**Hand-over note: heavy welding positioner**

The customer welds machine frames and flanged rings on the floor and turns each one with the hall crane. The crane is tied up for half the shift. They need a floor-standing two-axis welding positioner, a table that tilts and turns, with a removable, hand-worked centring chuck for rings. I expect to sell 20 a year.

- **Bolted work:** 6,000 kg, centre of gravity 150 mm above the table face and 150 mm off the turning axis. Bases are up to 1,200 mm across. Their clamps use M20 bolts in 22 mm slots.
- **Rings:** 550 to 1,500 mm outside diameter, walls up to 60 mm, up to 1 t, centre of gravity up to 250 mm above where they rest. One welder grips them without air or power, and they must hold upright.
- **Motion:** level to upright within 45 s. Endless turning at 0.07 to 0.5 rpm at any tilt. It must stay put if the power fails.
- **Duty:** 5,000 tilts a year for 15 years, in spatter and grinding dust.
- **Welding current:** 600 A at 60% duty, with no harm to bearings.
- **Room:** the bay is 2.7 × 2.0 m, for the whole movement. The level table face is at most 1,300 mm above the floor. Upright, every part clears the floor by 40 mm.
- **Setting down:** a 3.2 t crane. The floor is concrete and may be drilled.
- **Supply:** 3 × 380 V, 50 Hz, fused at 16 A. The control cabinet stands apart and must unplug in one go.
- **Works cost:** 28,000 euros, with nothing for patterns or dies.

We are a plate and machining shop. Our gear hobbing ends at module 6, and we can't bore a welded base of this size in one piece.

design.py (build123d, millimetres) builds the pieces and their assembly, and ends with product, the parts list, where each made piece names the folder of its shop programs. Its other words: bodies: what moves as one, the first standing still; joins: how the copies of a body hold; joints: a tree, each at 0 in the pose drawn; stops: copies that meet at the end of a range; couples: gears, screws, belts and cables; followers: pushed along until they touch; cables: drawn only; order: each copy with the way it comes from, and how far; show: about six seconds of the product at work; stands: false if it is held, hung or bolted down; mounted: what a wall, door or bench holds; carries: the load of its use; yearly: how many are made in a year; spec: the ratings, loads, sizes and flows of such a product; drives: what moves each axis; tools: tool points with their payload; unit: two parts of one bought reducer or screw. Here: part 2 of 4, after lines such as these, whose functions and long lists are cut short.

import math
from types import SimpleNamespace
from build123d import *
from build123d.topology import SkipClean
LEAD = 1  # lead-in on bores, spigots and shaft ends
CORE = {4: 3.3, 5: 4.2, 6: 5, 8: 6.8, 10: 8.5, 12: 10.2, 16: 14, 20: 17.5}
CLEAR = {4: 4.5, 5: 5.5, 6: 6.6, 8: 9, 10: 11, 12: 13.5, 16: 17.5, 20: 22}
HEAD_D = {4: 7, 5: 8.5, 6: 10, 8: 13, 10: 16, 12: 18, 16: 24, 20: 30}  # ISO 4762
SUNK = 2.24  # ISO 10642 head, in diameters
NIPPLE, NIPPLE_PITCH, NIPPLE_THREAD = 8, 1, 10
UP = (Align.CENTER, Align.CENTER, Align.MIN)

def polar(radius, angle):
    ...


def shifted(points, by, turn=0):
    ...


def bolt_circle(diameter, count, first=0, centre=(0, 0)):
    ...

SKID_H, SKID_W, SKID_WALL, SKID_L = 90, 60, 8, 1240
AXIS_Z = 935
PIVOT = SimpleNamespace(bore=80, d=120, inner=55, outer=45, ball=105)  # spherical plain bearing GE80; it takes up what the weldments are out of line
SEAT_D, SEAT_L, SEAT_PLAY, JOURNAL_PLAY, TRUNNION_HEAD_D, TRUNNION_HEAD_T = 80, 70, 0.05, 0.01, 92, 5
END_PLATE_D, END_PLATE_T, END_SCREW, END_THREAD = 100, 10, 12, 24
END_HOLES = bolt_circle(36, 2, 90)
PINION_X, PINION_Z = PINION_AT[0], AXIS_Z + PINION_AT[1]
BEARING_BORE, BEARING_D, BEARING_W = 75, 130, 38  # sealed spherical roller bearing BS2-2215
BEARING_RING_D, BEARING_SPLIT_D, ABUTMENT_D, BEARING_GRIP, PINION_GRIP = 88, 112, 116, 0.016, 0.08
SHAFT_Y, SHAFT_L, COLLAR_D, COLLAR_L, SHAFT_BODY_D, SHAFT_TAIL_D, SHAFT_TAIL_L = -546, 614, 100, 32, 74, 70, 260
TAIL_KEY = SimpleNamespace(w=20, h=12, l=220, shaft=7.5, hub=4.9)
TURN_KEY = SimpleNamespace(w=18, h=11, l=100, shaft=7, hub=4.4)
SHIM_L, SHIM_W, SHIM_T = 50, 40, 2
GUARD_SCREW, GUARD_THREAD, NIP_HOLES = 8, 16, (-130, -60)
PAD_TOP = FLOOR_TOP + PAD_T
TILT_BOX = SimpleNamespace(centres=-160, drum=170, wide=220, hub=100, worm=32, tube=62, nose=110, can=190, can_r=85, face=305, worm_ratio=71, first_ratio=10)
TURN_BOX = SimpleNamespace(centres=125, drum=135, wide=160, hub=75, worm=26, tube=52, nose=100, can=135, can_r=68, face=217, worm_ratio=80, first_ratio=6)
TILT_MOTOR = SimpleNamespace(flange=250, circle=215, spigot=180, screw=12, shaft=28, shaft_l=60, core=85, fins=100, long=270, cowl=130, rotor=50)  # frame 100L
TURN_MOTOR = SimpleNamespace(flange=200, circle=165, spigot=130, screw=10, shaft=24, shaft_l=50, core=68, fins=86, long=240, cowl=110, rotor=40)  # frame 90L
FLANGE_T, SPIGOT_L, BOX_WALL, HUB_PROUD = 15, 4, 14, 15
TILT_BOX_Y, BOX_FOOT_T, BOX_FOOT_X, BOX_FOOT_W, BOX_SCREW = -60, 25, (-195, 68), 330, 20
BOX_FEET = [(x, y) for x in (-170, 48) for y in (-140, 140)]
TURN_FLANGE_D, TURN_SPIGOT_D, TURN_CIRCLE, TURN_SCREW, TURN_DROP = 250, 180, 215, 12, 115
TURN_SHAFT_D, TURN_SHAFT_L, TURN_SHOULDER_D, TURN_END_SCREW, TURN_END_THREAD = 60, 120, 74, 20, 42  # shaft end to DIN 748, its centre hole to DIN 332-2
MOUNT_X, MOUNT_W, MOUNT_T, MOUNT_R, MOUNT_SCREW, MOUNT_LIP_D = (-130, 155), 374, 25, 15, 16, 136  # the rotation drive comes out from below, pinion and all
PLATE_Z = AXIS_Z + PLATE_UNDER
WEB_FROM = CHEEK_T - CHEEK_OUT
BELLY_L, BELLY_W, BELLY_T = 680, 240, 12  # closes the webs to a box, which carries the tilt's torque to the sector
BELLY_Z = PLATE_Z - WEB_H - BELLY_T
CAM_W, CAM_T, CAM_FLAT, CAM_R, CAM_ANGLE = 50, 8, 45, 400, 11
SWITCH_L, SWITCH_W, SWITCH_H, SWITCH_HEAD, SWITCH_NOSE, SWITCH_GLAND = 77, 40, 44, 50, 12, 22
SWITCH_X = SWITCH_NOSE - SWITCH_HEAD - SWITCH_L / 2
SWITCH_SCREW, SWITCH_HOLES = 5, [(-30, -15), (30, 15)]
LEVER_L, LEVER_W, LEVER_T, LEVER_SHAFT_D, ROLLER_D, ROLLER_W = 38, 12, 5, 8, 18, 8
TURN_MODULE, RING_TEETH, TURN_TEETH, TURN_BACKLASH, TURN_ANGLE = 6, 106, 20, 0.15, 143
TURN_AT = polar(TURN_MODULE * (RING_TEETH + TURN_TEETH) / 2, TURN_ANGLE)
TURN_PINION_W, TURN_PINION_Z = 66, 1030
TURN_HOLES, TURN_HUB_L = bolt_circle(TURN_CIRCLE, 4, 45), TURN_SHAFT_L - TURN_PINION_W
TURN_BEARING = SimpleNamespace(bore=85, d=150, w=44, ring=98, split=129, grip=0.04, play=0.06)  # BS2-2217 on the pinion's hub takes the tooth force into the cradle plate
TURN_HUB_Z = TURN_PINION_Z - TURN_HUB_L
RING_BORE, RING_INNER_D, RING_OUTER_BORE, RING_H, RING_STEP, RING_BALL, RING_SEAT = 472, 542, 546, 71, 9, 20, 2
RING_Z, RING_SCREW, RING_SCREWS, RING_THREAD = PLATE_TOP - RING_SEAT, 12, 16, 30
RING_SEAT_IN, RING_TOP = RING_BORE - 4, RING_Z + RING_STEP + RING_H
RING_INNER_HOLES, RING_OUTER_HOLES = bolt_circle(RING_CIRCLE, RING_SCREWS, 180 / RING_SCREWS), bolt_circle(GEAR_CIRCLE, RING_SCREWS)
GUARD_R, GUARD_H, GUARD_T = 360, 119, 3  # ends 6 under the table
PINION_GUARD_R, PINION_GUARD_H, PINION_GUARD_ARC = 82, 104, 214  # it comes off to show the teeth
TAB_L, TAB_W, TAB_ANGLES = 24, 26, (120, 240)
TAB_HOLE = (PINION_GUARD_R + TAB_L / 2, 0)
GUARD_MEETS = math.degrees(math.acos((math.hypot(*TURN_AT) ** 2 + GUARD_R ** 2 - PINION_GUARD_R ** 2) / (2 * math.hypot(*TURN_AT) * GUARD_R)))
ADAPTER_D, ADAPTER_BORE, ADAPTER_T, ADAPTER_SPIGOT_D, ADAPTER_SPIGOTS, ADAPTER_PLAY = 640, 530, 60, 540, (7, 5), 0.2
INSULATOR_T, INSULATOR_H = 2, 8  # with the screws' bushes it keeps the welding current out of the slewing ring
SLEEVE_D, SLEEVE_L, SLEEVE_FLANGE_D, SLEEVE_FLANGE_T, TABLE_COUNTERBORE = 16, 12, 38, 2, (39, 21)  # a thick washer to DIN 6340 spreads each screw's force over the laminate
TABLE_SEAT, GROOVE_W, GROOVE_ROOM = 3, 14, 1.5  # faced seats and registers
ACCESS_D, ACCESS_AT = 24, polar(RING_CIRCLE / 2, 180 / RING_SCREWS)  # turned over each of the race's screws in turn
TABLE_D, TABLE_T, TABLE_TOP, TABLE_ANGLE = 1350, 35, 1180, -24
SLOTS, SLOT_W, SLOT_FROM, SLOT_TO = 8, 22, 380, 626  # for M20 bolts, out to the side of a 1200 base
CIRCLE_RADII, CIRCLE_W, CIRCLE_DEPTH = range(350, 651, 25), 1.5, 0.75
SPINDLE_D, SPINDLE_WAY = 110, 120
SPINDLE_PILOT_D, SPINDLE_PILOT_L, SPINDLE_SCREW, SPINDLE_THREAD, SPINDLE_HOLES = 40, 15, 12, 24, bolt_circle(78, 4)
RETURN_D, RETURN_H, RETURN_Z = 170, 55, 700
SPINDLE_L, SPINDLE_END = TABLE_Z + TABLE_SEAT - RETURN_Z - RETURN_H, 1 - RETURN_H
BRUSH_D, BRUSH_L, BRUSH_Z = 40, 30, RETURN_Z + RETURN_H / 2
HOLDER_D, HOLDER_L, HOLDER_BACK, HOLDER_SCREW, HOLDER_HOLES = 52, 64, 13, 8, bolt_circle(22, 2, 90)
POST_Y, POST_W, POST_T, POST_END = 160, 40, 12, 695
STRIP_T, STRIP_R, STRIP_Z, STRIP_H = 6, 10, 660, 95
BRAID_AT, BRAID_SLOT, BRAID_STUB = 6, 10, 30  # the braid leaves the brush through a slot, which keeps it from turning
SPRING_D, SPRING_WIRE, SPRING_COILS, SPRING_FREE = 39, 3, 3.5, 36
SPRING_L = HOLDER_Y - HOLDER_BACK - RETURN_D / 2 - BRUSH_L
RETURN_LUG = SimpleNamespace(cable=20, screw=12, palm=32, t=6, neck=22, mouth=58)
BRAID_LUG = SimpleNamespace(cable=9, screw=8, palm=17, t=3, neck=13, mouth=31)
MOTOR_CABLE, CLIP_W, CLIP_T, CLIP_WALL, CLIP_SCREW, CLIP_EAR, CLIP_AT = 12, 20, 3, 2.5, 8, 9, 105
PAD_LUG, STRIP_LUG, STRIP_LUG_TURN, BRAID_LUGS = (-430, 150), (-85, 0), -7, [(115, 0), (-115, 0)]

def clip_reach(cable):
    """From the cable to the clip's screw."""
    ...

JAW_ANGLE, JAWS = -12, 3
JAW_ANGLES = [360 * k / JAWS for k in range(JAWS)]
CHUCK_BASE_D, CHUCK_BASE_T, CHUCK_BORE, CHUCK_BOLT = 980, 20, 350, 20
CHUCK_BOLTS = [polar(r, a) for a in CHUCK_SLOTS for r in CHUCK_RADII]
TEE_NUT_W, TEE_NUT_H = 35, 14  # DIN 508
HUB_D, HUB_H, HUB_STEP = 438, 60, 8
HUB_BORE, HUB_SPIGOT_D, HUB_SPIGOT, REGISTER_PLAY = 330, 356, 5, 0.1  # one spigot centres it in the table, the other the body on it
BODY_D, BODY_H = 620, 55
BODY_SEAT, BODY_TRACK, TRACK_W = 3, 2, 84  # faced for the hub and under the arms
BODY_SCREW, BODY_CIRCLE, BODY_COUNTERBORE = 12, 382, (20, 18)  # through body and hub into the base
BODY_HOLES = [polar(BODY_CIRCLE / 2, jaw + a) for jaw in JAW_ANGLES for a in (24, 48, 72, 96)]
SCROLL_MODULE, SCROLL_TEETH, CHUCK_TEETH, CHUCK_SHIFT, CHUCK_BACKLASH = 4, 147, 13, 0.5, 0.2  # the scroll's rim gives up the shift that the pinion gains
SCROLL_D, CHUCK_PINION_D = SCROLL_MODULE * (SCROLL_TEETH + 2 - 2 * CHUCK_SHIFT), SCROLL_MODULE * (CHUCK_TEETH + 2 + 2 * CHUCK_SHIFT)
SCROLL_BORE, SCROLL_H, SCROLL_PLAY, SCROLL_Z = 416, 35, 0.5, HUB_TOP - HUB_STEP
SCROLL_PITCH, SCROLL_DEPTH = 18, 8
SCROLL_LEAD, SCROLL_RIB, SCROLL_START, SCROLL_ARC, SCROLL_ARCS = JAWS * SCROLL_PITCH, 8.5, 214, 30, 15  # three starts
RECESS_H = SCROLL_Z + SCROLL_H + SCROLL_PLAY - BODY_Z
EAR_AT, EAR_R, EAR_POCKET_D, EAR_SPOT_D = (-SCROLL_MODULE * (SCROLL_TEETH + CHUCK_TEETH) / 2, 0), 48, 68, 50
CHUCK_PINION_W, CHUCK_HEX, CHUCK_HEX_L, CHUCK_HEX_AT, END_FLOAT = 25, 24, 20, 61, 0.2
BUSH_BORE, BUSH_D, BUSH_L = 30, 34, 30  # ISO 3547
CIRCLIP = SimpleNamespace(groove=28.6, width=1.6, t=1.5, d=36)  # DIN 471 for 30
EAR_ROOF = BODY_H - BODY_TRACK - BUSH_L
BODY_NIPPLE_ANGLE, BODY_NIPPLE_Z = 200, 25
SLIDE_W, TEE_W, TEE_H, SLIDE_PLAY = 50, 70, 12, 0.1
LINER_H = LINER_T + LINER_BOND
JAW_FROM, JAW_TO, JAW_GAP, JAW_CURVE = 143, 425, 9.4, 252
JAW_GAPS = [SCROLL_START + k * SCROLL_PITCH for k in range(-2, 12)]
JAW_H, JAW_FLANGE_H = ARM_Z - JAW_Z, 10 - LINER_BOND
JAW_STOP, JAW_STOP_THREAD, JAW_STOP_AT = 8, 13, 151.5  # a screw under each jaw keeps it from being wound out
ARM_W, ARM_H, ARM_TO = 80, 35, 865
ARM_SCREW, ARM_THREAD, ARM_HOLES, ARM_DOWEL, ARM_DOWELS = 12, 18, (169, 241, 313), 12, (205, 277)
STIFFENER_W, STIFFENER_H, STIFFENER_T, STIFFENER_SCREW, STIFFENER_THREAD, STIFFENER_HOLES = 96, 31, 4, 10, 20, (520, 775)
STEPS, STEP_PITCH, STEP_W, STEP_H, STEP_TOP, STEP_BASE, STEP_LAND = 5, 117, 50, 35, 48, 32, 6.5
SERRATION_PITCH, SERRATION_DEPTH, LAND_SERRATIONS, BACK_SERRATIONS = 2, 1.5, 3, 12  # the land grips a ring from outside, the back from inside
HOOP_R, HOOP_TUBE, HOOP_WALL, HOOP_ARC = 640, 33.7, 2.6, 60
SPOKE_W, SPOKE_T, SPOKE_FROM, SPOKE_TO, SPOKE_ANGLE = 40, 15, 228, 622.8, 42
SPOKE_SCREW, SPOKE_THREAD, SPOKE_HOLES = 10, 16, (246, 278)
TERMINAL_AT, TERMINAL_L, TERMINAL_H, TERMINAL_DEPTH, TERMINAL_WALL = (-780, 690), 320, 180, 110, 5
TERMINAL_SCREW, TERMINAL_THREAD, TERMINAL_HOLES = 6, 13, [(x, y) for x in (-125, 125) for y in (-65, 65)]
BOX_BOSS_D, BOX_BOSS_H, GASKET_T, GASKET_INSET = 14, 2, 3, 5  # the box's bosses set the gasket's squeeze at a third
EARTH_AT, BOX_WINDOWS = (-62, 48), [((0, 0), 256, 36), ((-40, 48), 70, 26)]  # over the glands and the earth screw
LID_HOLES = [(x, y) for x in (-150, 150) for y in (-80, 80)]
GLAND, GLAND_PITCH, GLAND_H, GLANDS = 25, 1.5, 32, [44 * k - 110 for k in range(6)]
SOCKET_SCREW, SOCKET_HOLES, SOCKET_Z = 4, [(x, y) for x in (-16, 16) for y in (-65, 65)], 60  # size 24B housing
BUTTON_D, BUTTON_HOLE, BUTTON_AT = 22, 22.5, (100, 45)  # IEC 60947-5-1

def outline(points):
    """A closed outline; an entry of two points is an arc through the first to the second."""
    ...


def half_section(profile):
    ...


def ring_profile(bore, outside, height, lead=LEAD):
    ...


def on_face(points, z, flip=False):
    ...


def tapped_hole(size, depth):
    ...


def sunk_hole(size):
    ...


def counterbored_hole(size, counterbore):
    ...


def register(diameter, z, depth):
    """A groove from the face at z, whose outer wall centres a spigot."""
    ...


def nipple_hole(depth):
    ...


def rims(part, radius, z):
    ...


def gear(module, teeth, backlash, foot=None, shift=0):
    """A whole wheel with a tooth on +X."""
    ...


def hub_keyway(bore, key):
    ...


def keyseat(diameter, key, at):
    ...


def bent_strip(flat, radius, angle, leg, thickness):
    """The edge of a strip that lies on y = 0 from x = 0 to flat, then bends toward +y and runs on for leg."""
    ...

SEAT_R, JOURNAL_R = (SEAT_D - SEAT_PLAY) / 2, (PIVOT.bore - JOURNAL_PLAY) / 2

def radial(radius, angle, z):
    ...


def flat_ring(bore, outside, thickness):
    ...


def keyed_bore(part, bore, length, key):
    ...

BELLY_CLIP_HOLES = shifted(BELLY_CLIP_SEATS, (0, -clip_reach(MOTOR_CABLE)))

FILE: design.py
def belly_sketch():
    """From the spindle's axis; +X is toward the near cheek."""
    with BuildSketch() as sketch:
        with Locations((-WEB_FROM, 0)):
            Rectangle(BELLY_L, BELLY_W, align=(Align.MAX, Align.CENTER))
        Circle(SPINDLE_WAY / 2, mode=Mode.SUBTRACT)
    return sketch.sketch


def make_belly_plate():
    with BuildPart() as part:
        extrude(belly_sketch(), BELLY_T)
        with on_face(BELLY_CLIP_HOLES, BELLY_T):
            Hole(CLIP_SCREW / 2)
    return part.part


def make_limit_cam():
    with BuildPart() as part:
        extrude(Plane.XZ * bent_strip(CAM_FLAT, CAM_R, CAM_ANGLE, 0, CAM_T), CAM_W / 2, both=True)
    return part.part


def rolled_strip(radius, arc, height):
    """Open toward +X."""
    with BuildSketch(Plane.XZ.rotated((0, 0, 180 - arc / 2))) as section:
        with Locations((radius, 0)):
            Rectangle(GUARD_T, height, align=(Align.MAX, Align.MIN))
    revolve(section.sketch, Axis.Z, arc)


def make_gear_guard():
    """A ring, with a window for the pinion toward +X."""
    with BuildPart() as part:
        rolled_strip(GUARD_R, 360, GUARD_H)
        extrude(outline([(0, 0), polar(2 * GUARD_R, -GUARD_MEETS), polar(2 * GUARD_R, GUARD_MEETS)]), PINION_GUARD_H, mode=Mode.SUBTRACT)
    return part.part


GUARD_NIPPLE_Z = PINION_GUARD_H / 2


def make_pinion_guard():
    with BuildPart() as part:
        rolled_strip(PINION_GUARD_R, PINION_GUARD_ARC, PINION_GUARD_H)
        with Locations(radial(PINION_GUARD_R, 180, GUARD_NIPPLE_Z)):
            Hole(NIPPLE / 2, NIPPLE_THREAD)
    return part.part


def make_guard_lid():
    with BuildPart() as part:
        with BuildSketch():
            Circle(PINION_GUARD_R - GUARD_T / 2)
            with Locations((math.hypot(*TURN_AT), 0)):
                Circle(GUARD_R + 1, mode=Mode.SUBTRACT)
        extrude(amount=GUARD_T)
    return part.part


def make_guard_tab():
    with BuildPart() as part:
        with BuildSketch():
            Rectangle(PINION_GUARD_R + TAB_L, TAB_W, align=(Align.MIN, Align.CENTER))
            Circle(PINION_GUARD_R, mode=Mode.SUBTRACT)
            with Locations(TAB_HOLE):
                Circle(CLEAR[GUARD_SCREW] / 2, mode=Mode.SUBTRACT)
        extrude(amount=GUARD_T)
    return part.part


# ---- Rotation and table

TURN_JOURNAL_R = (TURN_BEARING.bore + TURN_BEARING.grip) / 2
TURN_HUB_PROFILE = [(0, 0), (TURN_JOURNAL_R, 0, LEAD), (TURN_JOURNAL_R, TURN_BEARING.w), (TURN_BEARING.ring / 2, TURN_BEARING.w), (TURN_BEARING.ring / 2, TURN_HUB_L), (0, TURN_HUB_L)]


def make_rotation_pinion():
    with BuildPart() as part:
        revolve(half_section(TURN_HUB_PROFILE), Axis.Z)
        extrude(Pos(0, 0, TURN_HUB_L) * gear(TURN_MODULE, TURN_TEETH, TURN_BACKLASH), TURN_PINION_W, dir=(0, 0, 1))
        keyed_bore(part, TURN_SHAFT_D, TURN_SHAFT_L, TURN_KEY)
    return part.part


ADAPTER_Z, ADAPTER_SPIGOT_R = RING_TOP + INSULATOR_T - ADAPTER_SPIGOTS[0], (ADAPTER_SPIGOT_D - ADAPTER_PLAY) / 2
ADAPTER_PROFILE = [(ADAPTER_BORE / 2, 0), (ADAPTER_SPIGOT_R, 0, LEAD), (ADAPTER_SPIGOT_R, ADAPTER_SPIGOTS[0]), (ADAPTER_D / 2, ADAPTER_SPIGOTS[0]), (ADAPTER_D / 2, ADAPTER_T - ADAPTER_SPIGOTS[1]),
                   (ADAPTER_SPIGOT_R, ADAPTER_T - ADAPTER_SPIGOTS[1]), (ADAPTER_SPIGOT_R, ADAPTER_T, LEAD), (ADAPTER_BORE / 2, ADAPTER_T)]
COLLAR_R = (RING_OUTER_BORE - ADAPTER_PLAY) / 2
INSULATOR_PROFILE = [(ADAPTER_SPIGOT_D / 2, 0), (COLLAR_R, 0, LEAD), (COLLAR_R, INSULATOR_H - INSULATOR_T), (ADAPTER_D / 2, INSULATOR_H - INSULATOR_T), (ADAPTER_D / 2, INSULATOR_H),
                     (ADAPTER_SPIGOT_D / 2, INSULATOR_H)]
SLEEVE_BORE = RING_SCREW + 0.5
SLEEVE_PROFILE = [(SLEEVE_BORE / 2, -SLEEVE_L), (SLEEVE_D / 2 - 0.1, -SLEEVE_L, 0.5), (SLEEVE_D / 2 - 0.1, 0), (SLEEVE_FLANGE_D / 2, 0), (SLEEVE_FLANGE_D / 2, SLEEVE_FLANGE_T), (SLEEVE_BORE / 2, SLEEVE_FLANGE_T)]
TABLE_SEAT_D, SPINDLE_SEAT_D, TABLE_GROOVE, CHUCK_GROOVE = ADAPTER_D + 6, SPINDLE_D + 4, ADAPTER_SPIGOTS[1] + GROOVE_ROOM, HUB_SPIGOT + GROOVE_ROOM


def make_adapter_ring():
    with BuildPart() as part:
        revolve(half_section(ADAPTER_PROFILE), Axis.Z)
        with on_face(RING_OUTER_HOLES, ADAPTER_T):
            Hole(SLEEVE_D / 2)
    return part.part


def make_insulating_ring():
    with BuildPart() as part:
        revolve(half_section(INSULATOR_PROFILE), Axis.Z)
        with on_face(RING_OUTER_HOLES, INSULATOR_H):
            Hole(CLEAR[RING_SCREW] / 2)
    return part.part


def make_insulating_bush():
    with BuildPart() as part:
        revolve(half_section(SLEEVE_PROFILE), Axis.Z)
    return part.part


def make_table():
    with BuildPart() as part:
        Cylinder(TABLE_D / 2, TABLE_T, align=UP)
        with BuildSketch(Plane.XZ):
            with Locations(*[(radius, TABLE_T) for radius in CIRCLE_RADII]):
                Polygon((-CIRCLE_W / 2, 0), (0, -CIRCLE_DEPTH), (CIRCLE_W / 2, 0), align=None)
        revolve(axis=Axis.Z, mode=Mode.SUBTRACT)
        with BuildSketch():
            with PolarLocations((SLOT_FROM + SLOT_TO) / 2, SLOTS):
                SlotOverall(SLOT_TO - SLOT_FROM, SLOT_W)
        extrude(amount=TABLE_T, mode=Mode.SUBTRACT)
        with BuildSketch():
            Circle(TABLE_SEAT_D / 2)
            Circle(ADAPTER_SPIGOT_D / 2, mode=Mode.SUBTRACT)
            Circle(SPINDLE_SEAT_D / 2)
        extrude(amount=TABLE_SEAT, mode=Mode.SUBTRACT)
        register(ADAPTER_SPIGOT_D, 0, TABLE_SEAT + TABLE_GROOVE)
        register(HUB_SPIGOT_D, TABLE_T, -CHUCK_GROOVE)
        chamfer(rims(part, ADAPTER_SPIGOT_D / 2, TABLE_SEAT) + rims(part, HUB_SPIGOT_D / 2, TABLE_T) + rims(part, TABLE_D / 2, 0) + rims(part, TABLE_D / 2, TABLE_T), LEAD)
        Hole(SPINDLE_PILOT_D / 2)
        with on_face(RING_OUTER_HOLES, TABLE_T):
            counterbored_hole(SLEEVE_D, TABLE_COUNTERBORE)
        with on_face(SPINDLE_HOLES, TABLE_T):
            sunk_hole(SPINDLE_SCREW)
        with on_face([ACCESS_AT], TABLE_T):
            Hole(ACCESS_D / 2)
    return part.part


# ---- Welding return

SPINDLE_PROFILE = [(0, SPINDLE_END), (SEAT_R, SPINDLE_END, LEAD), (SEAT_R, 0), (SPINDLE_D / 2, 0, LEAD), (SPINDLE_D / 2, SPINDLE_L, LEAD),
                   (SPINDLE_PILOT_D / 2 - 0.025, SPINDLE_L), (SPINDLE_PILOT_D / 2 - 0.025, SPINDLE_L + SPINDLE_PILOT_L, LEAD), (0, SPINDLE_L + SPINDLE_PILOT_L)]
RETURN_PROFILE = ring_profile(SEAT_D, RETURN_D, RETURN_H)
HOLDER_PROFILE = [(0, 0), (HOLDER_D / 2, 0, LEAD), (HOLDER_D / 2, HOLDER_L, LEAD), (BRUSH_D / 2, HOLDER_L, LEAD), (BRUSH_D / 2, HOLDER_BACK), (0, HOLDER_BACK)]
POST_L, BRAID_SLOT_L = BELLY_Z - POST_END, HOLDER_L - HOLDER_BACK - SPRING_L - BRAID_AT + 2
STRIP_CLIP = shifted([(CLIP_AT, clip_reach(RETURN_LUG.cable))], STRIP_LUG, STRIP_LUG_TURN)[0]
POST_HOLES = [(BRUSH_Z - POST_END - POST_L / 2 + y, 0) for _, y in HOLDER_HOLES]


def make_spindle():
    with BuildPart() as part:
        revolve(half_section(SPINDLE_PROFILE), Axis.Z)
        with on_face(SPINDLE_HOLES, SPINDLE_L):
            tapped_hole(SPINDLE_SCREW, SPINDLE_THREAD)
        with on_face(END_HOLES, SPINDLE_END, flip=True):
            tapped_hole(END_SCREW, END_THREAD)
    return part.part


def make_return_ring():
    with BuildPart() as part:
        revolve(half_section(RETURN_PROFILE), Axis.Z)
    return part.part


def make_brush_post():
    with BuildPart() as part:
        Box(POST_L, POST_W, POST_T, align=UP)
        with on_face(POST_HOLES, POST_T):
            Hole(CLEAR[HOLDER_SCREW] / 2)
    return part.part


def make_brush_holder():
    with BuildPart() as part:
        revolve(half_section(HOLDER_PROFILE), Axis.Z)
        with on_face(HOLDER_HOLES, 0, flip=True):
            Hole(HOLDER_SCREW / 2, HOLDER_BACK + 1)
        with BuildSketch(Plane.YZ):
            with Locations((0, HOLDER_L)):
                SlotCenterToCenter(2 * BRAID_SLOT_L, BRAID_SLOT, rotation=90)
        extrude(amount=-HOLDER_D, mode=Mode.SUBTRACT)
    return part.part


def make_brush_spring():
    with BuildPart() as part:
        with BuildSketch():
            Circle(SPRING_D / 2)
            Circle(SPRING_D / 2 - SPRING_WIRE, mode=Mode.SUBTRACT)
        extrude(amount=SPRING_L)
    return part.part


def u_section(width, height, thickness, radius):
    with BuildSketch() as sketch:
        with BuildSketch() as outside:
            Rectangle(width, height, align=(Align.CENTER, Align.MIN))
            fillet(outside.vertices().group_by(Axis.Y)[0], radius + thickness)
        with BuildSketch(mode=Mode.SUBTRACT) as inside:
            with Locations((0, thickness)):
                Rectangle(width - 2 * thickness, height, align=(Align.CENTER, Align.MIN))
            fillet(inside.vertices().group_by(Axis.Y)[0], radius)
    return sketch.sketch


def make_return_strip():
    with BuildPart() as part:
        extrude(Plane.XZ * u_section(2 * POST_Y, STRIP_H, STRIP_T, STRIP_R), POST_W / 2, both=True)
        with on_face([STRIP_LUG], STRIP_T):
            Hole(CLEAR[RETURN_LUG.screw] / 2)
        with on_face([STRIP_CLIP, *BRAID_LUGS], STRIP_T):
            Hole(CLEAR[CLIP_SCREW] / 2)
        with Locations(*[Location((0, 0, BRUSH_Z - STRIP_Z + y), (0, 90, 0)) for _, y in HOLDER_HOLES]):
            Hole(CLEAR[HOLDER_SCREW] / 2)
    return part.part


# ---- Chuck

HUB_STEP_D, HUB_SPIGOT_R, HUB_FOOT = SCROLL_BORE - 2, (HUB_SPIGOT_D - REGISTER_PLAY) / 2, -CHUCK_BASE_T - HUB_SPIGOT
HUB_PROFILE = [(HUB_BORE / 2, HUB_FOOT), (HUB_SPIGOT_R, HUB_FOOT, LEAD), (HUB_SPIGOT_R, 0), (HUB_D / 2, 0), (HUB_D / 2, HUB_H - HUB_STEP), (HUB_STEP_D / 2, HUB_H - HUB_STEP), (HUB_STEP_D / 2, HUB_H),
               (HUB_SPIGOT_R, HUB_H), (HUB_SPIGOT_R, HUB_H + HUB_SPIGOT, LEAD), (HUB_BORE / 2, HUB_H + HUB_SPIGOT)]
RECESS_IN, RECESS_OUT, BODY_REGISTER = SCROLL_BORE / 2 - REGISTER_PLAY, SCROLL_D / 2 + 2 * SCROLL_PLAY, BODY_SEAT + HUB_SPIGOT + GROOVE_ROOM
RECESS_PROFILE = [(0, 0), (RECESS_OUT + LEAD, 0), (RECESS_OUT, LEAD), (RECESS_OUT, RECESS_H), (RECESS_IN, RECESS_H), (RECESS_IN, BODY_SEAT, LEAD), (HUB_SPIGOT_D / 2, BODY_SEAT, LEAD),
                  (HUB_SPIGOT_D / 2, BODY_REGISTER), (0, BODY_REGISTER)]
SLIDE_FLOOR, TEE_ROOF = RECESS_H - SCROLL_DEPTH - SCROLL_PLAY, RECESS_H + JAW_FLANGE_H + LINER_H + SLIDE_PLAY / 2
SCROLL_HOLES = [polar(r, SPOKE_ANGLE + a) for a in JAW_ANGLES for r in SPOKE_HOLES]
BASE_HOLES = shifted(BODY_HOLES, (0, 0), JAW_ANGLE - TABLE_ANGLE)
JAW_ASIDE = SCROLL_LEAD / (2 * math.pi)
JAW_DOWEL_DEPTH, JAW_DRILLED = 14, 21


def chuck_base_sketch():
    with BuildSketch() as sketch:
        Circle(CHUCK_BASE_D / 2)
        Circle(HUB_SPIGOT_D / 2 + 0.5, mode=Mode.SUBTRACT)
        with Locations(*CHUCK_BOLTS):
            Circle(CLEAR[CHUCK_BOLT] / 2, mode=Mode.SUBTRACT)
    return sketch.sketch


def make_chuck_base():
    with BuildPart() as part:
        extrude(chuck_base_sketch(), CHUCK_BASE_T)
        with on_face(BASE_HOLES, CHUCK_BASE_T):
            Hole(BODY_SCREW / 2)
    return part.part


def make_chuck_hub():
    with BuildPart() as part:
        revolve(half_section(HUB_PROFILE), Axis.Z)
        with on_face(BODY_HOLES, HUB_H):
            Hole(CLEAR[BODY_SCREW] / 2)
    return part.part


def spiral(k, share, offset=0):
    """A point on arc k of the scroll's twelve-centre spiral, offset from the middle of the rib."""
    rise = SCROLL_LEAD * SCROLL_ARC / 360
    cx, cy = polar(rise / (2 * math.sin(math.radians(SCROLL_ARC / 2))), (k + 0.5) * SCROLL_ARC + 90)
    x, y = polar(SCROLL_START + (k + 0.5) * rise + offset, (k + share) * SCROLL_ARC)
    return cx + x, cy + y


def rib_sketch():
    half, last = SCROLL_RIB / 2, SCROLL_ARCS - 1
    head, tail = spiral(0, 0), spiral(last, 1)
    nose = polar(half, SCROLL_ARCS * SCROLL_ARC + 90)
    return outline([spiral(0, 0, half), *[(spiral(k, 0.5, half), spiral(k, 1, half)) for k in range(SCROLL_ARCS)], ((tail[0] + nose[0], tail[1] + nose[1]), spiral(last, 1, -half)),
                    *[(spiral(k, 0.5, -half), spiral(k, 0, -half)) for k in range(last, -1, -1)], ((head[0], head[1] - half), spiral(0, 0, half))])


def make_scroll():
    floor = SCROLL_H - SCROLL_DEPTH
    with BuildPart() as part:
        extrude(gear(SCROLL_MODULE, SCROLL_TEETH, CHUCK_BACKLASH, shift=-CHUCK_SHIFT), floor, dir=(0, 0, 1))
        Hole(SCROLL_BORE / 2)
        chamfer(rims(part, SCROLL_BORE / 2, 0), LEAD)
        for start in JAW_ANGLES:
            extrude(Location((0, 0, floor), start) * rib_sketch(), SCROLL_DEPTH, dir=(0, 0, 1))
        with on_face(SCROLL_HOLES, 0, flip=True):
            tapped_hole(SPOKE_SCREW, SPOKE_THREAD)
    return part.part


def body_sketch():
    with BuildSketch() as sketch:
        Circle(BODY_D / 2)
        with Locations(EAR_AT):
            Circle(EAR_R)
        Circle(CHUCK_BORE / 2, mode=Mode.SUBTRACT)
    return sketch.sketch


def make_chuck_body():
    with BuildPart() as part:
        extrude(body_sketch(), BODY_H)
        revolve(half_section(RECESS_PROFILE), Axis.Z, mode=Mode.SUBTRACT)
        for angle in JAW_ANGLES:
            with BuildSketch(Plane.YZ.rotated((0, 0, angle))):
                with Locations((0, SLIDE_FLOOR)):
                    Rectangle(SLIDE_W, BODY_H, align=(Align.CENTER, Align.MIN))
                with Locations((0, TEE_ROOF)):
                    Rectangle(TEE_W, TEE_H, align=(Align.CENTER, Align.MAX))
                with Locations((0, BODY_H)):
                    Rectangle(TRACK_W, BODY_TRACK, align=(Align.CENTER, Align.MAX))
            extrude(amount=BODY_D, mode=Mode.SUBTRACT)
        with on_face(BODY_HOLES, BODY_H):
            counterbored_hole(CLEAR[BODY_SCREW], BODY_COUNTERBORE)
        with on_face([EAR_AT], 0, flip=True):
            counterbored_hole(BUSH_D, (EAR_POCKET_D, EAR_ROOF))
        with on_face([EAR_AT], BODY_H):
            Hole(EAR_SPOT_D / 2, BODY_TRACK)
        chamfer(rims(part, BUSH_D / 2, BODY_H - BODY_TRACK), LEAD)
        with Locations(radial(BODY_D / 2, BODY_NIPPLE_ANGLE, BODY_NIPPLE_Z)):
            nipple_hole(BODY_D / 2 - RECESS_OUT + 1)
    return part.part


CHUCK_JOURNAL_R, CHUCK_PINION_L, CIRCLIP_AT = (BUSH_BORE - SEAT_PLAY) / 2, CHUCK_HEX_AT + CHUCK_HEX_L, CHUCK_PINION_W + BUSH_L + 2 * END_FLOAT
CHUCK_STEM_PROFILE = [(0, CHUCK_PINION_W), (CHUCK_JOURNAL_R, CHUCK_PINION_W), (CHUCK_JOURNAL_R, CIRCLIP_AT), (CIRCLIP.groove / 2, CIRCLIP_AT), (CIRCLIP.groove / 2, CIRCLIP_AT + CIRCLIP.width),
                      (CHUCK_JOURNAL_R, CIRCLIP_AT + CIRCLIP.width), (CHUCK_JOURNAL_R, CHUCK_HEX_AT, LEAD), (0, CHUCK_HEX_AT)]


def make_chuck_pinion():
    """Its hexagon ends under the arms' top, where a ring spanner reaches it beneath the work."""
    with BuildPart() as part:
        extrude(gear(SCROLL_MODULE, CHUCK_TEETH, CHUCK_BACKLASH, shift=CHUCK_SHIFT), CHUCK_PINION_W, dir=(0, 0, 1))
        revolve(half_section(CHUCK_STEM_PROFILE), Axis.Z)
        with BuildSketch(Plane.XY.offset(CHUCK_HEX_AT)):
            RegularPolygon(CHUCK_HEX / 2, 6, major_radius=False)
        extrude(amount=CHUCK_HEX_L)
    return part.part


JAW_NECK, JAW_FLANGE = SLIDE_W - SLIDE_PLAY, TEE_W - 1

def make_master_jaw():
    with BuildPart() as part:
        with BuildSketch(Plane.YZ.offset(JAW_FROM)):
            Rectangle(JAW_NECK, JAW_H, align=(Align.CENTER, Align.MIN))
            with Locations((0, SCROLL_DEPTH)):
                Rectangle(JAW_FLANGE, JAW_FLANGE_H, align=(Align.CENTER, Align.MIN))
        extrude(amount=JAW_TO - JAW_FROM)
        for gap in JAW_GAPS:
            with BuildSketch():
                with Locations((gap - JAW_CURVE, JAW_ASIDE)):
                    Circle(JAW_CURVE + JAW_GAP / 2)
                    Circle(JAW_CURVE - JAW_GAP / 2, mode=Mode.SUBTRACT)
                with Locations((gap, 0)):
                    Rectangle(2 * SCROLL_PITCH, TEE_W, mode=Mode.INTERSECT)
            extrude(amount=SCROLL_DEPTH, mode=Mode.SUBTRACT)
        with on_face([(x, 0) for x in ARM_HOLES], JAW_H):
            Hole(ARM_SCREW / 2, ARM_THREAD)
            Hole(CORE[ARM_SCREW] / 2, JAW_DRILLED)
        with on_face([(x, 0) for x in ARM_DOWELS], JAW_H):
            Hole(ARM_DOWEL / 2, JAW_DOWEL_DEPTH)
        with on_face([(JAW_STOP_AT, 0)], 0, flip=True):
            tapped_hole(JAW_STOP, JAW_STOP_THREAD)
    return part.part


def make_jaw_arm():
    with BuildPart() as part:
        with BuildSketch(Plane.YZ.offset(JAW_FROM)):
            Rectangle(ARM_W, ARM_H, align=(Align.CENTER, Align.MIN))
        extrude(amount=ARM_TO - JAW_FROM)
        with on_face([(x, 0) for x in ARM_HOLES], ARM_H):
            sunk_hole(ARM_SCREW)
        with on_face([(x, 0) for x in ARM_DOWELS], ARM_H):
            Hole(ARM_DOWEL / 2)
        with on_face([(x, 0) for x in STIFFENER_HOLES], 0, flip=True):
            tapped_hole(STIFFENER_SCREW, STIFFENER_THREAD)
    return part.part


def make_arm_channel():
    with BuildPart() as part:
        extrude(Plane.YZ.offset(JAW_TO) * u_section(STIFFENER_W, STIFFENER_H, STIFFENER_T, STIFFENER_T), ARM_TO - JAW_TO, dir=(1, 0, 0))
        with on_face([(x, 0) for x in STIFFENER_HOLES], STIFFENER_T):
            Hole(CLEAR[STIFFENER_SCREW] / 2)
    return part.part


def make_jaw_block():
    with BuildPart() as part:
        with BuildSketch(Plane.XZ):
            Polygon((-STEP_BASE, 0), (0, 0), (0, STEP_H), (-STEP_TOP, STEP_H), (-STEP_TOP, STEP_H - STEP_LAND), align=None)
            for x, depth, count in ((-STEP_TOP, SERRATION_DEPTH, LAND_SERRATIONS), (0, -SERRATION_DEPTH, BACK_SERRATIONS)):
                with Locations(*[(x, STEP_H - (k + 1) * SERRATION_PITCH) for k in range(count)]):
                    Polygon((0, 0), (depth, 0), (0, SERRATION_DEPTH), align=None, mode=Mode.SUBTRACT)
        extrude(amount=STEP_W / 2, both=True)
    return part.part


def make_hoop():
    """One tube, rolled to a ring; its skin is drawn arc by arc."""
    with BuildPart() as part, SkipClean():
        with BuildLine():
            for start in range(0, 360, HOOP_ARC):
                CenterArc((0, 0), HOOP_R, start, HOOP_ARC)
        with BuildSketch(Plane.XZ):
            with Locations((HOOP_R, 0)):
                Circle(HOOP_TUBE / 2)
                Circle(HOOP_TUBE / 2 - HOOP_WALL, mode=Mode.SUBTRACT)
        sweep(clean=False)
    return part.part


def make_spoke():
    with BuildPart() as part:
        with BuildSketch(Plane.YZ.offset(SPOKE_FROM)):
            Rectangle(SPOKE_W, SPOKE_T, align=(Align.CENTER, Align.MIN))
        extrude(amount=SPOKE_TO - SPOKE_FROM)
        with on_face([(x, 0) for x in SPOKE_HOLES], SPOKE_T):
            Hole(CLEAR[SPOKE_SCREW] / 2)
    return part.part


# ---- Bought units. Reducers: output along Z, worm along X, motor toward -X

def along_x(radius, start, end, y, mode=Mode.ADD):
    with Locations(((start + end) / 2, y, 0)):
        Cylinder(radius, end - start, rotation=(0, 90, 0), mode=mode)


def along_z(radius, start, end, mode=Mode.ADD):
    with Locations((0, 0, start)):
        Cylinder(radius, end - start, align=UP, mode=mode)


def worm_case(box, motor):
    """Drum, worm tube, first stage and motor flange."""
    Cylinder(box.drum, box.wide)
    Cylinder(0.75 * box.hub, box.wide + 2 * HUB_PROUD)
    with PolarLocations(0, 3, 0, 180):
        Box(2 * box.drum - 20, 12, box.wide + HUB_PROUD)
    along_x(box.tube, -box.can, box.nose, box.centres)
    along_x(box.can_r, -box.face, -box.can, box.centres)
    along_x(motor.flange / 2, -box.face, FLANGE_T - box.face, box.centres)


def worm_rooms(box, motor):
    cut = Mode.SUBTRACT
    Cylinder(box.drum - BOX_WALL, box.wide - 2 * BOX_WALL, mode=cut)
    Hole(box.hub / 2 + 0.05)
    along_x(box.tube - BOX_WALL, 25 - box.nose, box.nose - 25, box.centres, cut)
    along_x(0.7 * box.worm + 0.05, -box.can - 10, box.nose - 8, box.centres, cut)
    along_x(box.can_r - 10, 35 - box.face, -box.can - 10, box.centres, cut)
    along_x(motor.shaft / 2 + 8.05, -box.face, 35 - box.face, box.centres, cut)
    along_x(motor.spigot / 2 + 0.02, -box.face, SPIGOT_L + 1 - box.face, box.centres, cut)
    with Locations(*[Location((-box.face, box.centres + y, z), (0, -90, 0)) for y, z in bolt_circle(motor.circle, 4, 45)]):
        Hole(motor.screw / 2, FLANGE_T)


def make_tilt_reducer():
    drop, (rear, front) = PINION_Z - PAD_TOP - SHIM_T, BOX_FOOT_X
    with BuildPart() as part:
        worm_case(TILT_BOX, TILT_MOTOR)
        with Locations(((rear + front) / 2, -drop, 0)):
            Box(front - rear, BOX_FOOT_T, BOX_FOOT_W, align=(Align.CENTER, Align.MIN, Align.CENTER))
            Box(front - rear - 30, drop - 90, 2 * TILT_BOX.tube + 40, align=(Align.CENTER, Align.MIN, Align.CENTER))
        worm_rooms(TILT_BOX, TILT_MOTOR)
        with Locations(*[Location((x, -drop, z), (90, 0, 0)) for x, z in BOX_FEET]):
            Hole(CLEAR[BOX_SCREW] / 2, BOX_FOOT_T)
    return part.part


def make_rotation_reducer():
    with BuildPart() as part:
        worm_case(TURN_BOX, TURN_MOTOR)
        along_z(TURN_SPIGOT_D / 2 - 0.02, TURN_BOX.wide / 2, TURN_DROP + SPIGOT_L)
        along_z(TURN_FLANGE_D / 2, TURN_DROP - 20, TURN_DROP)
        worm_rooms(TURN_BOX, TURN_MOTOR)
        with on_face(TURN_HOLES, TURN_DROP):
            Hole(TURN_SCREW / 2, 20)
    return part.part


def worm_wheel(box):
    Cylinder(box.hub / 2, box.wide + 2 * HUB_PROUD + 6)
    Cylinder(0.6 * box.hub, box.wide - 2 * BOX_WALL - 0.2)
    Cylinder(abs(box.centres) - box.worm - 0.5, 1.8 * box.worm)


def make_tilt_worm_wheel():
    with BuildPart() as part:
        worm_wheel(TILT_BOX)
        Hole(SHAFT_TAIL_D / 2)
        hub_keyway(SHAFT_TAIL_D, TAIL_KEY)
    return part.part


TURN_BOX_Z = PLATE_Z - MOUNT_T - TURN_DROP
TURN_SHAFT_END = TURN_HUB_Z + TURN_SHAFT_L - 1 - TURN_BOX_Z
TURN_KEY_AT = TURN_HUB_Z + TURN_SHAFT_L / 2 - TURN_BOX_Z


def make_rotation_worm_wheel():
    with BuildPart() as part:
        worm_wheel(TURN_BOX)
        along_z(TURN_SHOULDER_D / 2, 0, TURN_HUB_Z - TURN_BOX_Z)
        along_z(TURN_SHAFT_D / 2, 0, TURN_SHAFT_END)
        chamfer(rims(part, TURN_SHAFT_D / 2, TURN_SHAFT_END), LEAD)
        keyseat(TURN_SHAFT_D, TURN_KEY, TURN_KEY_AT)
        with on_face([(0, 0)], TURN_SHAFT_END):
            Hole(TURN_END_SCREW / 2, TURN_END_THREAD)
    return part.part


def make_worm(box):
    """The worm, with the first stage's planet carrier on its end."""
    with BuildPart() as part:
        along_x(0.7 * box.worm, -box.can - 12, box.nose - 9, box.centres)
        along_x(box.worm, 25.1 - box.nose, box.nose - 25.1, box.centres)
        along_x(box.can_r - 14, -box.can - 20, -box.can - 11, box.centres)
        with Locations(*[(-box.can - 20, box.centres + y, z) for y, z in bolt_circle(box.can_r + 6, 3)]):
            Cylinder(box.can_r / 2 - 20, box.face - box.can - 60, rotation=(0, -90, 0), align=UP)
    return part.part


def make_sun(box, motor):
    """The first stage's sun, with a keyed sleeve for the motor's shaft."""
    with BuildPart() as part:
        along_x(motor.shaft / 2 + 8, SPIGOT_L + 2 - box.face, -box.can - 21, box.centres)
        along_x(motor.shaft / 2 + 14, 35.1 - box.face, 39 - box.face, box.centres)
        along_x(motor.shaft / 2 - 0.008, -box.face, motor.shaft_l - box.face, box.centres, Mode.SUBTRACT)
        with Locations((-box.face, box.centres, motor.shaft / 2)):
            Box(motor.shaft_l, 8, 6.6, align=(Align.MIN, Align.CENTER, Align.CENTER), mode=Mode.SUBTRACT)
    return part.part


# Motors: the flange's face is z = 0, the shaft points to +Z, the terminal box to +Y
MOTOR_BOX, MOTOR_BOX_H, MOTOR_BOX_AT, MOTOR_GLANDS, MOTOR_GLAND_L = 100, 50, -110, (-22, 22), 20
COWL_GAP, COWL_WALL, COWL_LAP, COWL_SCREW, FAN_AT = 10, 2, 22, 5, 60


def cowl(motor):
    """A sheet hood with a grille, on four pads; the air leaves between them along the fins."""
    tail, mouth = -motor.long - motor.cowl, COWL_LAP - motor.long
    along_z(motor.core + COWL_GAP + COWL_WALL, tail, mouth)
    along_z(motor.core + COWL_GAP, tail + COWL_WALL, mouth, Mode.SUBTRACT)
    with Locations((0, 0, mouth - COWL_LAP / 2)):
        with PolarLocations(motor.core - 1, 4):
            Box(COWL_GAP + COWL_WALL, 14, COWL_LAP - 4, align=(Align.MIN, Align.CENTER, Align.CENTER))
    with Locations((0, 0, tail)):
        with GridLocations(0, 14, 1, 7):
            Box(1.5 * motor.core, 8, 3 * COWL_WALL, mode=Mode.SUBTRACT)


def cowl_screws(radius):
    return [radial(radius, angle, COWL_LAP / 2 - TURN_MOTOR.long) for angle in (0, 180)]


def make_stator(motor, self_cooled):
    with BuildPart() as part:
        if self_cooled:
            cowl(motor)
        along_z(motor.core, -motor.long, 0)
        along_z(motor.flange / 2, -FLANGE_T, 0)
        along_z(motor.spigot / 2, 0, SPIGOT_L)
        with BuildSketch(Plane.XY.offset(25 - motor.long)):
            for angle in (side + a for side in range(0, 360, 90) for a in range(-30, 31, 10)):
                Rectangle(motor.fins, 4, rotation=angle, align=(Align.MIN, Align.CENTER))
        extrude(amount=motor.long - 70)
        with Locations((0, motor.core - 10, MOTOR_BOX_AT)):
            Box(MOTOR_BOX, motor.fins - motor.core + 10 + MOTOR_BOX_H, MOTOR_BOX, align=(Align.CENTER, Align.MIN, Align.CENTER))
        with Locations(*[(MOTOR_BOX / 2, motor.fins + MOTOR_BOX_H / 2, MOTOR_BOX_AT + z) for z in MOTOR_GLANDS[:2 if self_cooled else 1]]):
            Cylinder(13, MOTOR_GLAND_L, rotation=(0, 90, 0), align=UP)
        along_z(motor.rotor + 0.5, 25 - motor.long, -25, Mode.SUBTRACT)
        along_z(motor.shaft / 2 + 1.05, -motor.long, SPIGOT_L, Mode.SUBTRACT)
        with on_face(bolt_circle(motor.circle, 4, 45), 0):
            Hole(CLEAR[motor.screw] / 2, FLANGE_T)
        if not self_cooled:
            with Locations(*cowl_screws(motor.core)):
                Hole(COWL_SCREW / 2, COWL_GAP)
    return part.part


def make_rotor(motor, braked):
    with BuildPart() as part:
        along_z(motor.shaft / 2, 0, motor.shaft_l - 1)
        along_z(motor.shaft / 2 + 1, -motor.long - (motor.cowl - 15 if braked else 0), 0)
        along_z(motor.rotor, 25.1 - motor.long, -25.1)
        if braked:
            along_z(motor.core - 25, -motor.long - 12, -motor.long - 1)
            along_z(motor.core - 5, 15 - motor.long - motor.cowl, 40 - motor.long - motor.cowl)
        with Locations((motor.shaft / 2, 0, 8)):
            Box(6, 8, motor.shaft_l - 14, align=UP)
    return part.part


def make_brake():
    with BuildPart() as part:
        along_z(TILT_MOTOR.core - 10, -70, 0)
        along_z(TILT_MOTOR.core - 24, -12.3, 0, Mode.SUBTRACT)
        Hole(TILT_MOTOR.shaft / 2 + 6)
    return part.part


COWL_R, FAN_Z = TURN_MOTOR.core + COWL_GAP + COWL_WALL, -TURN_MOTOR.long - FAN_AT


def make_fan():
    """Cools the rotation motor when the inverter runs it slowly."""
    with BuildPart() as part:
        cowl(TURN_MOTOR)
        along_z(TURN_MOTOR.core + 0.05, -TURN_MOTOR.long, 0, Mode.SUBTRACT)
        along_z(28, FAN_Z - 25, FAN_Z + 25)
        with Locations((0, 0, FAN_Z)):
            with PolarLocations(TURN_MOTOR.core / 2 + 16, 7):
                Box(TURN_MOTOR.core - 18, 3, 30, rotation=(35, 0, 0))
        with Locations((0, 0, FAN_Z + 22)):
            Box(2 * COWL_R - COWL_WALL, 8, 4)
        with Locations(radial(COWL_R - COWL_WALL, 0, FAN_Z)):
            Cylinder(13, MOTOR_GLAND_L + COWL_WALL, align=UP)
        with Locations(*cowl_screws(COWL_R)):
            Hole(CLEAR[COWL_SCREW] / 2, COWL_GAP + 2 * COWL_WALL)
    return part.part


TILT_BEARING = SimpleNamespace(bore=BEARING_BORE, d=BEARING_D, w=BEARING_W, ring=BEARING_RING_D, split=BEARING_SPLIT_D)


def make_bearing_inner(size):
    ring, race, w = size.ring / 2, size.split / 2, size.w
    with BuildPart() as part:
        revolve(half_section([(size.bore / 2, 0, 1.5), (ring, 0), (ring, 2), (race, 2), (race, 6), (race + 4, w / 2), (race, w - 6), (race, w - 2), (ring, w - 2), (ring, w), (size.bore / 2, w, 1.5)]), Axis.Z)
    return part.part


def make_bearing_outer(size):
    race, w = size.split / 2 + 0.05, size.w
    with BuildPart() as part:
        revolve(half_section([(race, 0), (size.d / 2, 0, 1.5), (size.d / 2, w, 1.5), (race, w), (race, w - 6), (race + 4, w / 2), (race, 6)]), Axis.Z)
    return part.part


def make_pivot_ball():
    with BuildPart() as part:
        Sphere(PIVOT.ball / 2)
        Cylinder(PIVOT.d / 2, PIVOT.inner, mode=Mode.INTERSECT)
        Hole(PIVOT.bore / 2)
        chamfer(rims(part, PIVOT.bore / 2, -PIVOT.inner / 2) + rims(part, PIVOT.bore / 2, PIVOT.inner / 2), LEAD)
    return part.part


def make_pivot_shell():
    with BuildPart() as part:
        Cylinder(PIVOT.d / 2, PIVOT.outer)
        chamfer(part.edges().filter_by(GeomType.CIRCLE), LEAD)
        Sphere(PIVOT.ball / 2 + 0.04, mode=Mode.SUBTRACT)
    return part.part


def make_circlip():
    with BuildPart() as part:
        add(flat_ring(CIRCLIP.groove, CIRCLIP.d, CIRCLIP.t))
        Box(CIRCLIP.d, 3, CIRCLIP.t, align=(Align.MAX, Align.CENTER, Align.MIN), mode=Mode.SUBTRACT)
    return part.part


def make_spring_pin(d, length):
    with BuildPart() as part:
        add(make_pin(d, length))
        Hole(0.3 * d)
        Box(d, 1, length, align=(Align.MIN, Align.CENTER, Align.MIN), mode=Mode.SUBTRACT)
    return part.part


RACE_R, RACE_Z = (RING_INNER_D + RING_OUTER_BORE) / 4, (RING_H + RING_STEP) / 2


def make_slewing_race():
    with BuildPart() as part:
        revolve(half_section(ring_profile(RING_BORE, RING_INNER_D, RING_H)), Axis.Z)
        with Locations((0, 0, RACE_Z)):
            Torus(RACE_R, RING_BALL / 2)  # the row of balls
        with on_face(RING_INNER_HOLES, RING_H):
            Hole(CLEAR[RING_SCREW] / 2)
    return part.part


RING_PHASE = (TURN_ANGLE - TABLE_ANGLE + 180 / RING_TEETH) % (360 / RING_TEETH)


def make_slewing_gear():
    with BuildPart() as part:
        extrude(Location((0, 0, RING_STEP), RING_PHASE) * gear(TURN_MODULE, RING_TEETH, TURN_BACKLASH), RING_H, dir=(0, 0, 1))
        Hole(RING_OUTER_BORE / 2)
        chamfer(rims(part, RING_OUTER_BORE / 2, RING_STEP + RING_H), LEAD)
        with Locations((0, 0, RACE_Z)):
            Torus(RACE_R, RING_BALL / 2 + 0.05, mode=Mode.SUBTRACT)
        with on_face(RING_OUTER_HOLES, RING_STEP + RING_H):
            Hole(RING_SCREW / 2, RING_THREAD)
    return part.part


def make_key(key):
    with BuildPart() as part:
        with BuildSketch(Plane.YZ):
            SlotOverall(key.l, key.w, rotation=90)
        extrude(amount=key.h)
    return part.part


def make_brush():
    """Bedded to the ring; its braid leaves toward -X."""
    with BuildPart() as part:
        Cylinder(BRUSH_D / 2 - 0.1, BRUSH_L + 3, align=UP)
        chamfer(rims(part, BRUSH_D / 2 - 0.1, 0), 0.5)
        with Locations((0, 0, BRUSH_L + RETURN_D / 2)):
            Cylinder(RETURN_D / 2, 2 * BRUSH_D, rotation=(90, 0, 0), mode=Mode.SUBTRACT)
        with Locations((0, 0, BRAID_AT)):
            Cylinder(BRAID_LUG.cable / 2, BRAID_STUB, rotation=(0, -90, 0), align=UP)
    return part.part


LEVER_Z = SWITCH_H / 2 + 1


def make_limit_switch():
    with BuildPart() as part:
        with Locations((SWITCH_X, 0, 0)):
            Box(SWITCH_L, SWITCH_W, SWITCH_H)
            fillet(part.edges().filter_by(Axis.Z), 3)
            with on_face(SWITCH_HOLES, SWITCH_H / 2):
                Hole(CLEAR[SWITCH_SCREW] / 2)
        with Locations((SWITCH_NOSE - SWITCH_HEAD / 2, 0, 0)):
            Box(SWITCH_HEAD, SWITCH_W - 8, SWITCH_H - 10)
        along_x(11, SWITCH_X - SWITCH_L / 2 - SWITCH_GLAND, SWITCH_X, 0)
        along_z(LEVER_SHAFT_D / 2 + 0.05, 0, SWITCH_H, Mode.SUBTRACT)
        along_z(LEVER_SHAFT_D / 2 + 2.1, -3.1, 0.1, Mode.SUBTRACT)
    return part.part


def make_switch_lever():
    with BuildPart() as part:
        with BuildSketch(Plane.XY.offset(LEVER_Z)):
            SlotCenterPoint((LEVER_L / 2, 0), (LEVER_L, 0), LEVER_W)
        extrude(amount=LEVER_T)
        along_z(LEVER_SHAFT_D / 2, 0, LEVER_Z)
        along_z(LEVER_SHAFT_D / 2 + 2, -3, 0)
        with Locations((LEVER_L, 0, LEVER_Z + LEVER_T)):
            Cylinder(ROLLER_D / 2, ROLLER_W, align=UP)
    return part.part


def box_windows():
    with BuildSketch() as sketch:
        for at, length, width in BOX_WINDOWS:
            with Locations(at):
                RectangleRounded(length, width, 5)
    return sketch.sketch


def make_box_gasket():
    with BuildPart() as part:
        with BuildSketch():
            RectangleRounded(TERMINAL_L - 2 * GASKET_INSET, TERMINAL_H - 2 * GASKET_INSET, 5)
            add(box_windows(), mode=Mode.SUBTRACT)
            with Locations(*TERMINAL_HOLES):
                Circle(BOX_BOSS_D / 2 + 0.5, mode=Mode.SUBTRACT)
        extrude(amount=GASKET_T)
    return part.part


def make_terminal_box():
    with BuildPart() as part:
        Box(TERMINAL_L, TERMINAL_H, TERMINAL_DEPTH, align=UP)
        fillet(part.edges().filter_by(Axis.Z), 6)
        with BuildSketch(Plane.XY.offset(TERMINAL_WALL)):
            Rectangle(TERMINAL_L - 4 * TERMINAL_WALL, TERMINAL_H - 2 * TERMINAL_WALL)
            with Locations(*LID_HOLES):
                Circle(9, mode=Mode.SUBTRACT)
        extrude(amount=TERMINAL_DEPTH, mode=Mode.SUBTRACT)
        with on_face(TERMINAL_HOLES, -BOX_BOSS_H):
            Cylinder(BOX_BOSS_D / 2, BOX_BOSS_H, align=UP)
        extrude(box_windows(), TERMINAL_WALL, mode=Mode.SUBTRACT)
        with on_face(TERMINAL_HOLES, TERMINAL_WALL):
            Hole(CLEAR[TERMINAL_SCREW] / 2)
        with on_face(LID_HOLES, TERMINAL_DEPTH):
            Hole(TERMINAL_SCREW / 2, 16)
        with Locations((TERMINAL_L / 2, 0, SOCKET_Z)):
            Box(6 * TERMINAL_WALL, 112, 35, mode=Mode.SUBTRACT)
        with Locations(*[Location((TERMINAL_L / 2, y, SOCKET_Z + z), (0, 90, 0)) for z, y in SOCKET_HOLES]):
            Hole(SOCKET_SCREW / 2, 2 * TERMINAL_WALL)
    return part.part


TERMINALS_Z = 45


def make_terminal_strip():
    with BuildPart() as part:
        with Locations((0, 0, TERMINALS_Z)):
            with GridLocations(10.4, 0, 24, 1):
                Box(10, 44, 30, align=UP)
            with Locations((0, 0, 12)):
                Box(274, 35, 7, align=UP)
        with Locations((-134, 0, TERMINAL_WALL), (134, 0, TERMINAL_WALL)):
            Box(6, 35, TERMINALS_Z + 10, align=UP)
    return part.part


def make_terminal_lid():
    with BuildPart() as part:
        Box(TERMINAL_L, TERMINAL_H, TERMINAL_WALL, align=UP)
        fillet(part.edges().filter_by(Axis.Z), 6)
        with on_face(LID_HOLES, TERMINAL_WALL):
            Hole(CLEAR[TERMINAL_SCREW] / 2)
        with on_face([BUTTON_AT], TERMINAL_WALL):
            Hole(BUTTON_HOLE / 2)
    return part.part


def make_socket():
    with BuildPart() as part:
        Box(43, 140, 4, align=UP)
        Box(43, 118, 28, align=UP)
        with Locations((0, 0, -18)):
            Box(34, 110, 18, align=UP)
        with Locations((0, 0, 12)):
            Box(35, 110, 20, align=UP, mode=Mode.SUBTRACT)
            with GridLocations(14, 7, 2, 12):
                Cylinder(1.25, 12, align=UP)
        with Locations((14, 51, 12)):
            Box(7, 8, 14, align=UP)  # key
        with on_face(SOCKET_HOLES, 4):
            Hole(CLEAR[SOCKET_SCREW] / 2)
    return part.part


def make_stop_button():
    with BuildPart() as part:
        revolve(half_section([(0, -35), (10, -35), (10, -15), (BUTTON_D / 2, -15), (BUTTON_D / 2, 0), (15, 0), (15, 12), (9, 12), (9, 20), (20, 20), (20, 32, 5), (0, 32)]), Axis.Z)
    return part.part


def make_button_nut():
    with BuildPart() as part:
        Cylinder(15, 7, align=UP)
        Hole(BUTTON_D / 2)
    return part.part


def make_gland():
    with BuildPart() as part:
        with BuildSketch():
            RegularPolygon(15, 6, major_radius=False)
        extrude(amount=6)
        revolve(half_section([(0, -9), (GLAND / 2, -9), (GLAND / 2, 10), (15, 10), (15, GLAND_H, 5), (0, GLAND_H)]), Axis.Z)
        Hole(7.5)
    return part.part


def cable_height(cable):
    """Of its middle over the face that carries a lug or a clip."""
    return cable / 2 + CLIP_WALL


def make_cable_lug(lug):
    with BuildPart() as part:
        with BuildSketch():
            Circle(lug.palm / 2)
            Rectangle(1.3 * lug.neck, lug.palm, align=(Align.MIN, Align.CENTER))
        extrude(amount=lug.t)
        with Locations((0, 0, cable_height(lug.cable))):
            along_x(cable_height(lug.cable) - 0.5, lug.neck, lug.mouth, 0)
            along_x(lug.cable / 2 + 0.1, lug.neck + 3, lug.mouth, 0, Mode.SUBTRACT)
        Hole(lug.screw / 2 + 0.25)
    return part.part


def make_cable_clip(cable):
    """The cable runs along X, and the screw is toward -Y."""
    with BuildPart() as part:
        with BuildSketch(Plane.YZ):
            Rectangle(clip_reach(cable) + CLIP_EAR, CLIP_T, align=(Align.MAX, Align.MIN))
            with Locations((0, cable_height(cable))):
                Circle(cable_height(cable))
                Circle(cable / 2, mode=Mode.SUBTRACT)
        extrude(amount=CLIP_W / 2, both=True)
        with on_face([(0, -clip_reach(cable))], CLIP_T):
            Hole(CLIP_SCREW / 2 + 0.2)
    return part.part


def make_earth_clamp():
    """Its jaws grip a web that ends at x = 0."""
    half = SKID_WALL / 2 - 0.02
    with BuildPart() as part:
        with BuildSketch():
            Polygon((-90, -half), (-90, -half - 14), (15, -24), (105, -22), (105, -8), (40, -8), (40, 10), (100, 42), (94, 54), (15, 24), (-70, half + 12), (-70, half), (-50, half),
                    (-40, half + 5), (8, half + 5), (8, -half - 5), (-60, -half - 5), (-70, -half), align=None)
        extrude(amount=13, both=True)
        fillet(part.edges().filter_by(Plane.XY), 1.5)
        with Locations((24, 0, 0)):
            Cylinder(6, 32)
    return part.part


def make_nipple():
    with BuildPart() as part:
        with BuildSketch():
            RegularPolygon(4.5, 6, major_radius=False)
        extrude(amount=3)
        revolve(half_section([(0, -6), (NIPPLE / 2, -6), (NIPPLE / 2, 3), (2.4, 3), (2.4, 6), (3.25, 7), (3.25, 10, 1.2), (0, 10)]), Axis.Z)
    return part.part


# ---- Standard fasteners

HEXAGON = {8: (13, 5.3, 6.8), 10: (16, 6.4, 8.4), 12: (18, 7.5, 10.8), 20: (30, 12.5, 18)}  # across flats, bolt head, nut
LOCK_NUT = {8: 9.2, 12: 14.4, 20: 24}  # over the nylon insert
WASHER = {8: (8.4, 16, 1.6), 12: (13, 35, 5), 20: (21, 37, 3)}  # ISO 7089; M12 to DIN 6340


def hex_socket(size, top, depth):
    with BuildSketch(Plane.XY.offset(top)) as socket:
        RegularPolygon(size / 2, 6, major_radius=False)
    extrude(socket.sketch, -depth, mode=Mode.SUBTRACT)


def make_cap_screw(d, length):
    with BuildPart() as part:
        revolve(half_section([(0, -length), (d / 2, -length, 0.6), (d / 2, 0), (HEAD_D[d] / 2, 0), (HEAD_D[d] / 2, d, d / 10), (0, d)]), Axis.Z)
        hex_socket(0.83 * d, d, 0.55 * d)
    return part.part


def make_sunk_screw(d, length):
    with BuildPart() as part:
        revolve(half_section([(0, -length), (d / 2, -length, d / 10), (d / 2, (1 - SUNK) * d / 2), (SUNK * d / 2, 0), (0, 0)]), Axis.Z)
        hex_socket(0.63 * d, 0, 0.44 * d)
    return part.part


def make_bolt(d, length):
    with BuildPart() as part:
        with BuildSketch():
            RegularPolygon(HEXAGON[d][0] / 2, 6, major_radius=False)
        extrude(amount=HEXAGON[d][1])
        along_z(d / 2, -length, 0)
    return part.part


def make_lock_nut(d):
    with BuildPart() as part:
        with BuildSketch():
            RegularPolygon(HEXAGON[d][0] / 2, 6, major_radius=False)
        extrude(amount=HEXAGON[d][2])
        along_z(0.45 * HEXAGON[d][0], 0, LOCK_NUT[d])
        Hole(d / 2)
    return part.part


def make_tee_nut():
    with BuildPart() as part:
        Box(TEE_NUT_W, TEE_NUT_W, TEE_NUT_H, align=(Align.CENTER, Align.CENTER, Align.MAX))
        Box(TEE_NUT_W, SLOT_W - 0.4, TEE_NUT_H, align=UP)
        Hole(CHUCK_BOLT / 2)
    return part.part


def make_washer(d):
    with BuildPart() as part:
        Cylinder(WASHER[d][1] / 2, WASHER[d][2], align=UP)
        Hole(WASHER[d][0] / 2)
    return part.part


def make_pin(d, length):
    with BuildPart() as part:
        Cylinder(d / 2, length, align=UP)
        chamfer(part.edges().filter_by(GeomType.CIRCLE), d / 10)
    return part.part


# ---- Places

def near(y, x=0, z=AXIS_Z, turn=0):
    """A piece that stands upright with its Z toward the viewer."""
    return Location((x, y, z), (90, 0, turn))


def far(y, x=0, z=AXIS_Z, turn=0):
    return Location((x, y, z), (-90, 0, turn))


def facing(origin, x_dir, z_dir):
    return Location(Plane(origin, x_dir, z_dir))


def at_holes(place, points, z, flip=False):
    return [place * Location((x, y, z), (180 if flip else 0, 0, 0)) for x, y in points]


def trunnion_sides(y):
    return [near(-y), far(y, turn=90)]


def level(z, turn=0):
    return Location((0, 0, z), turn)
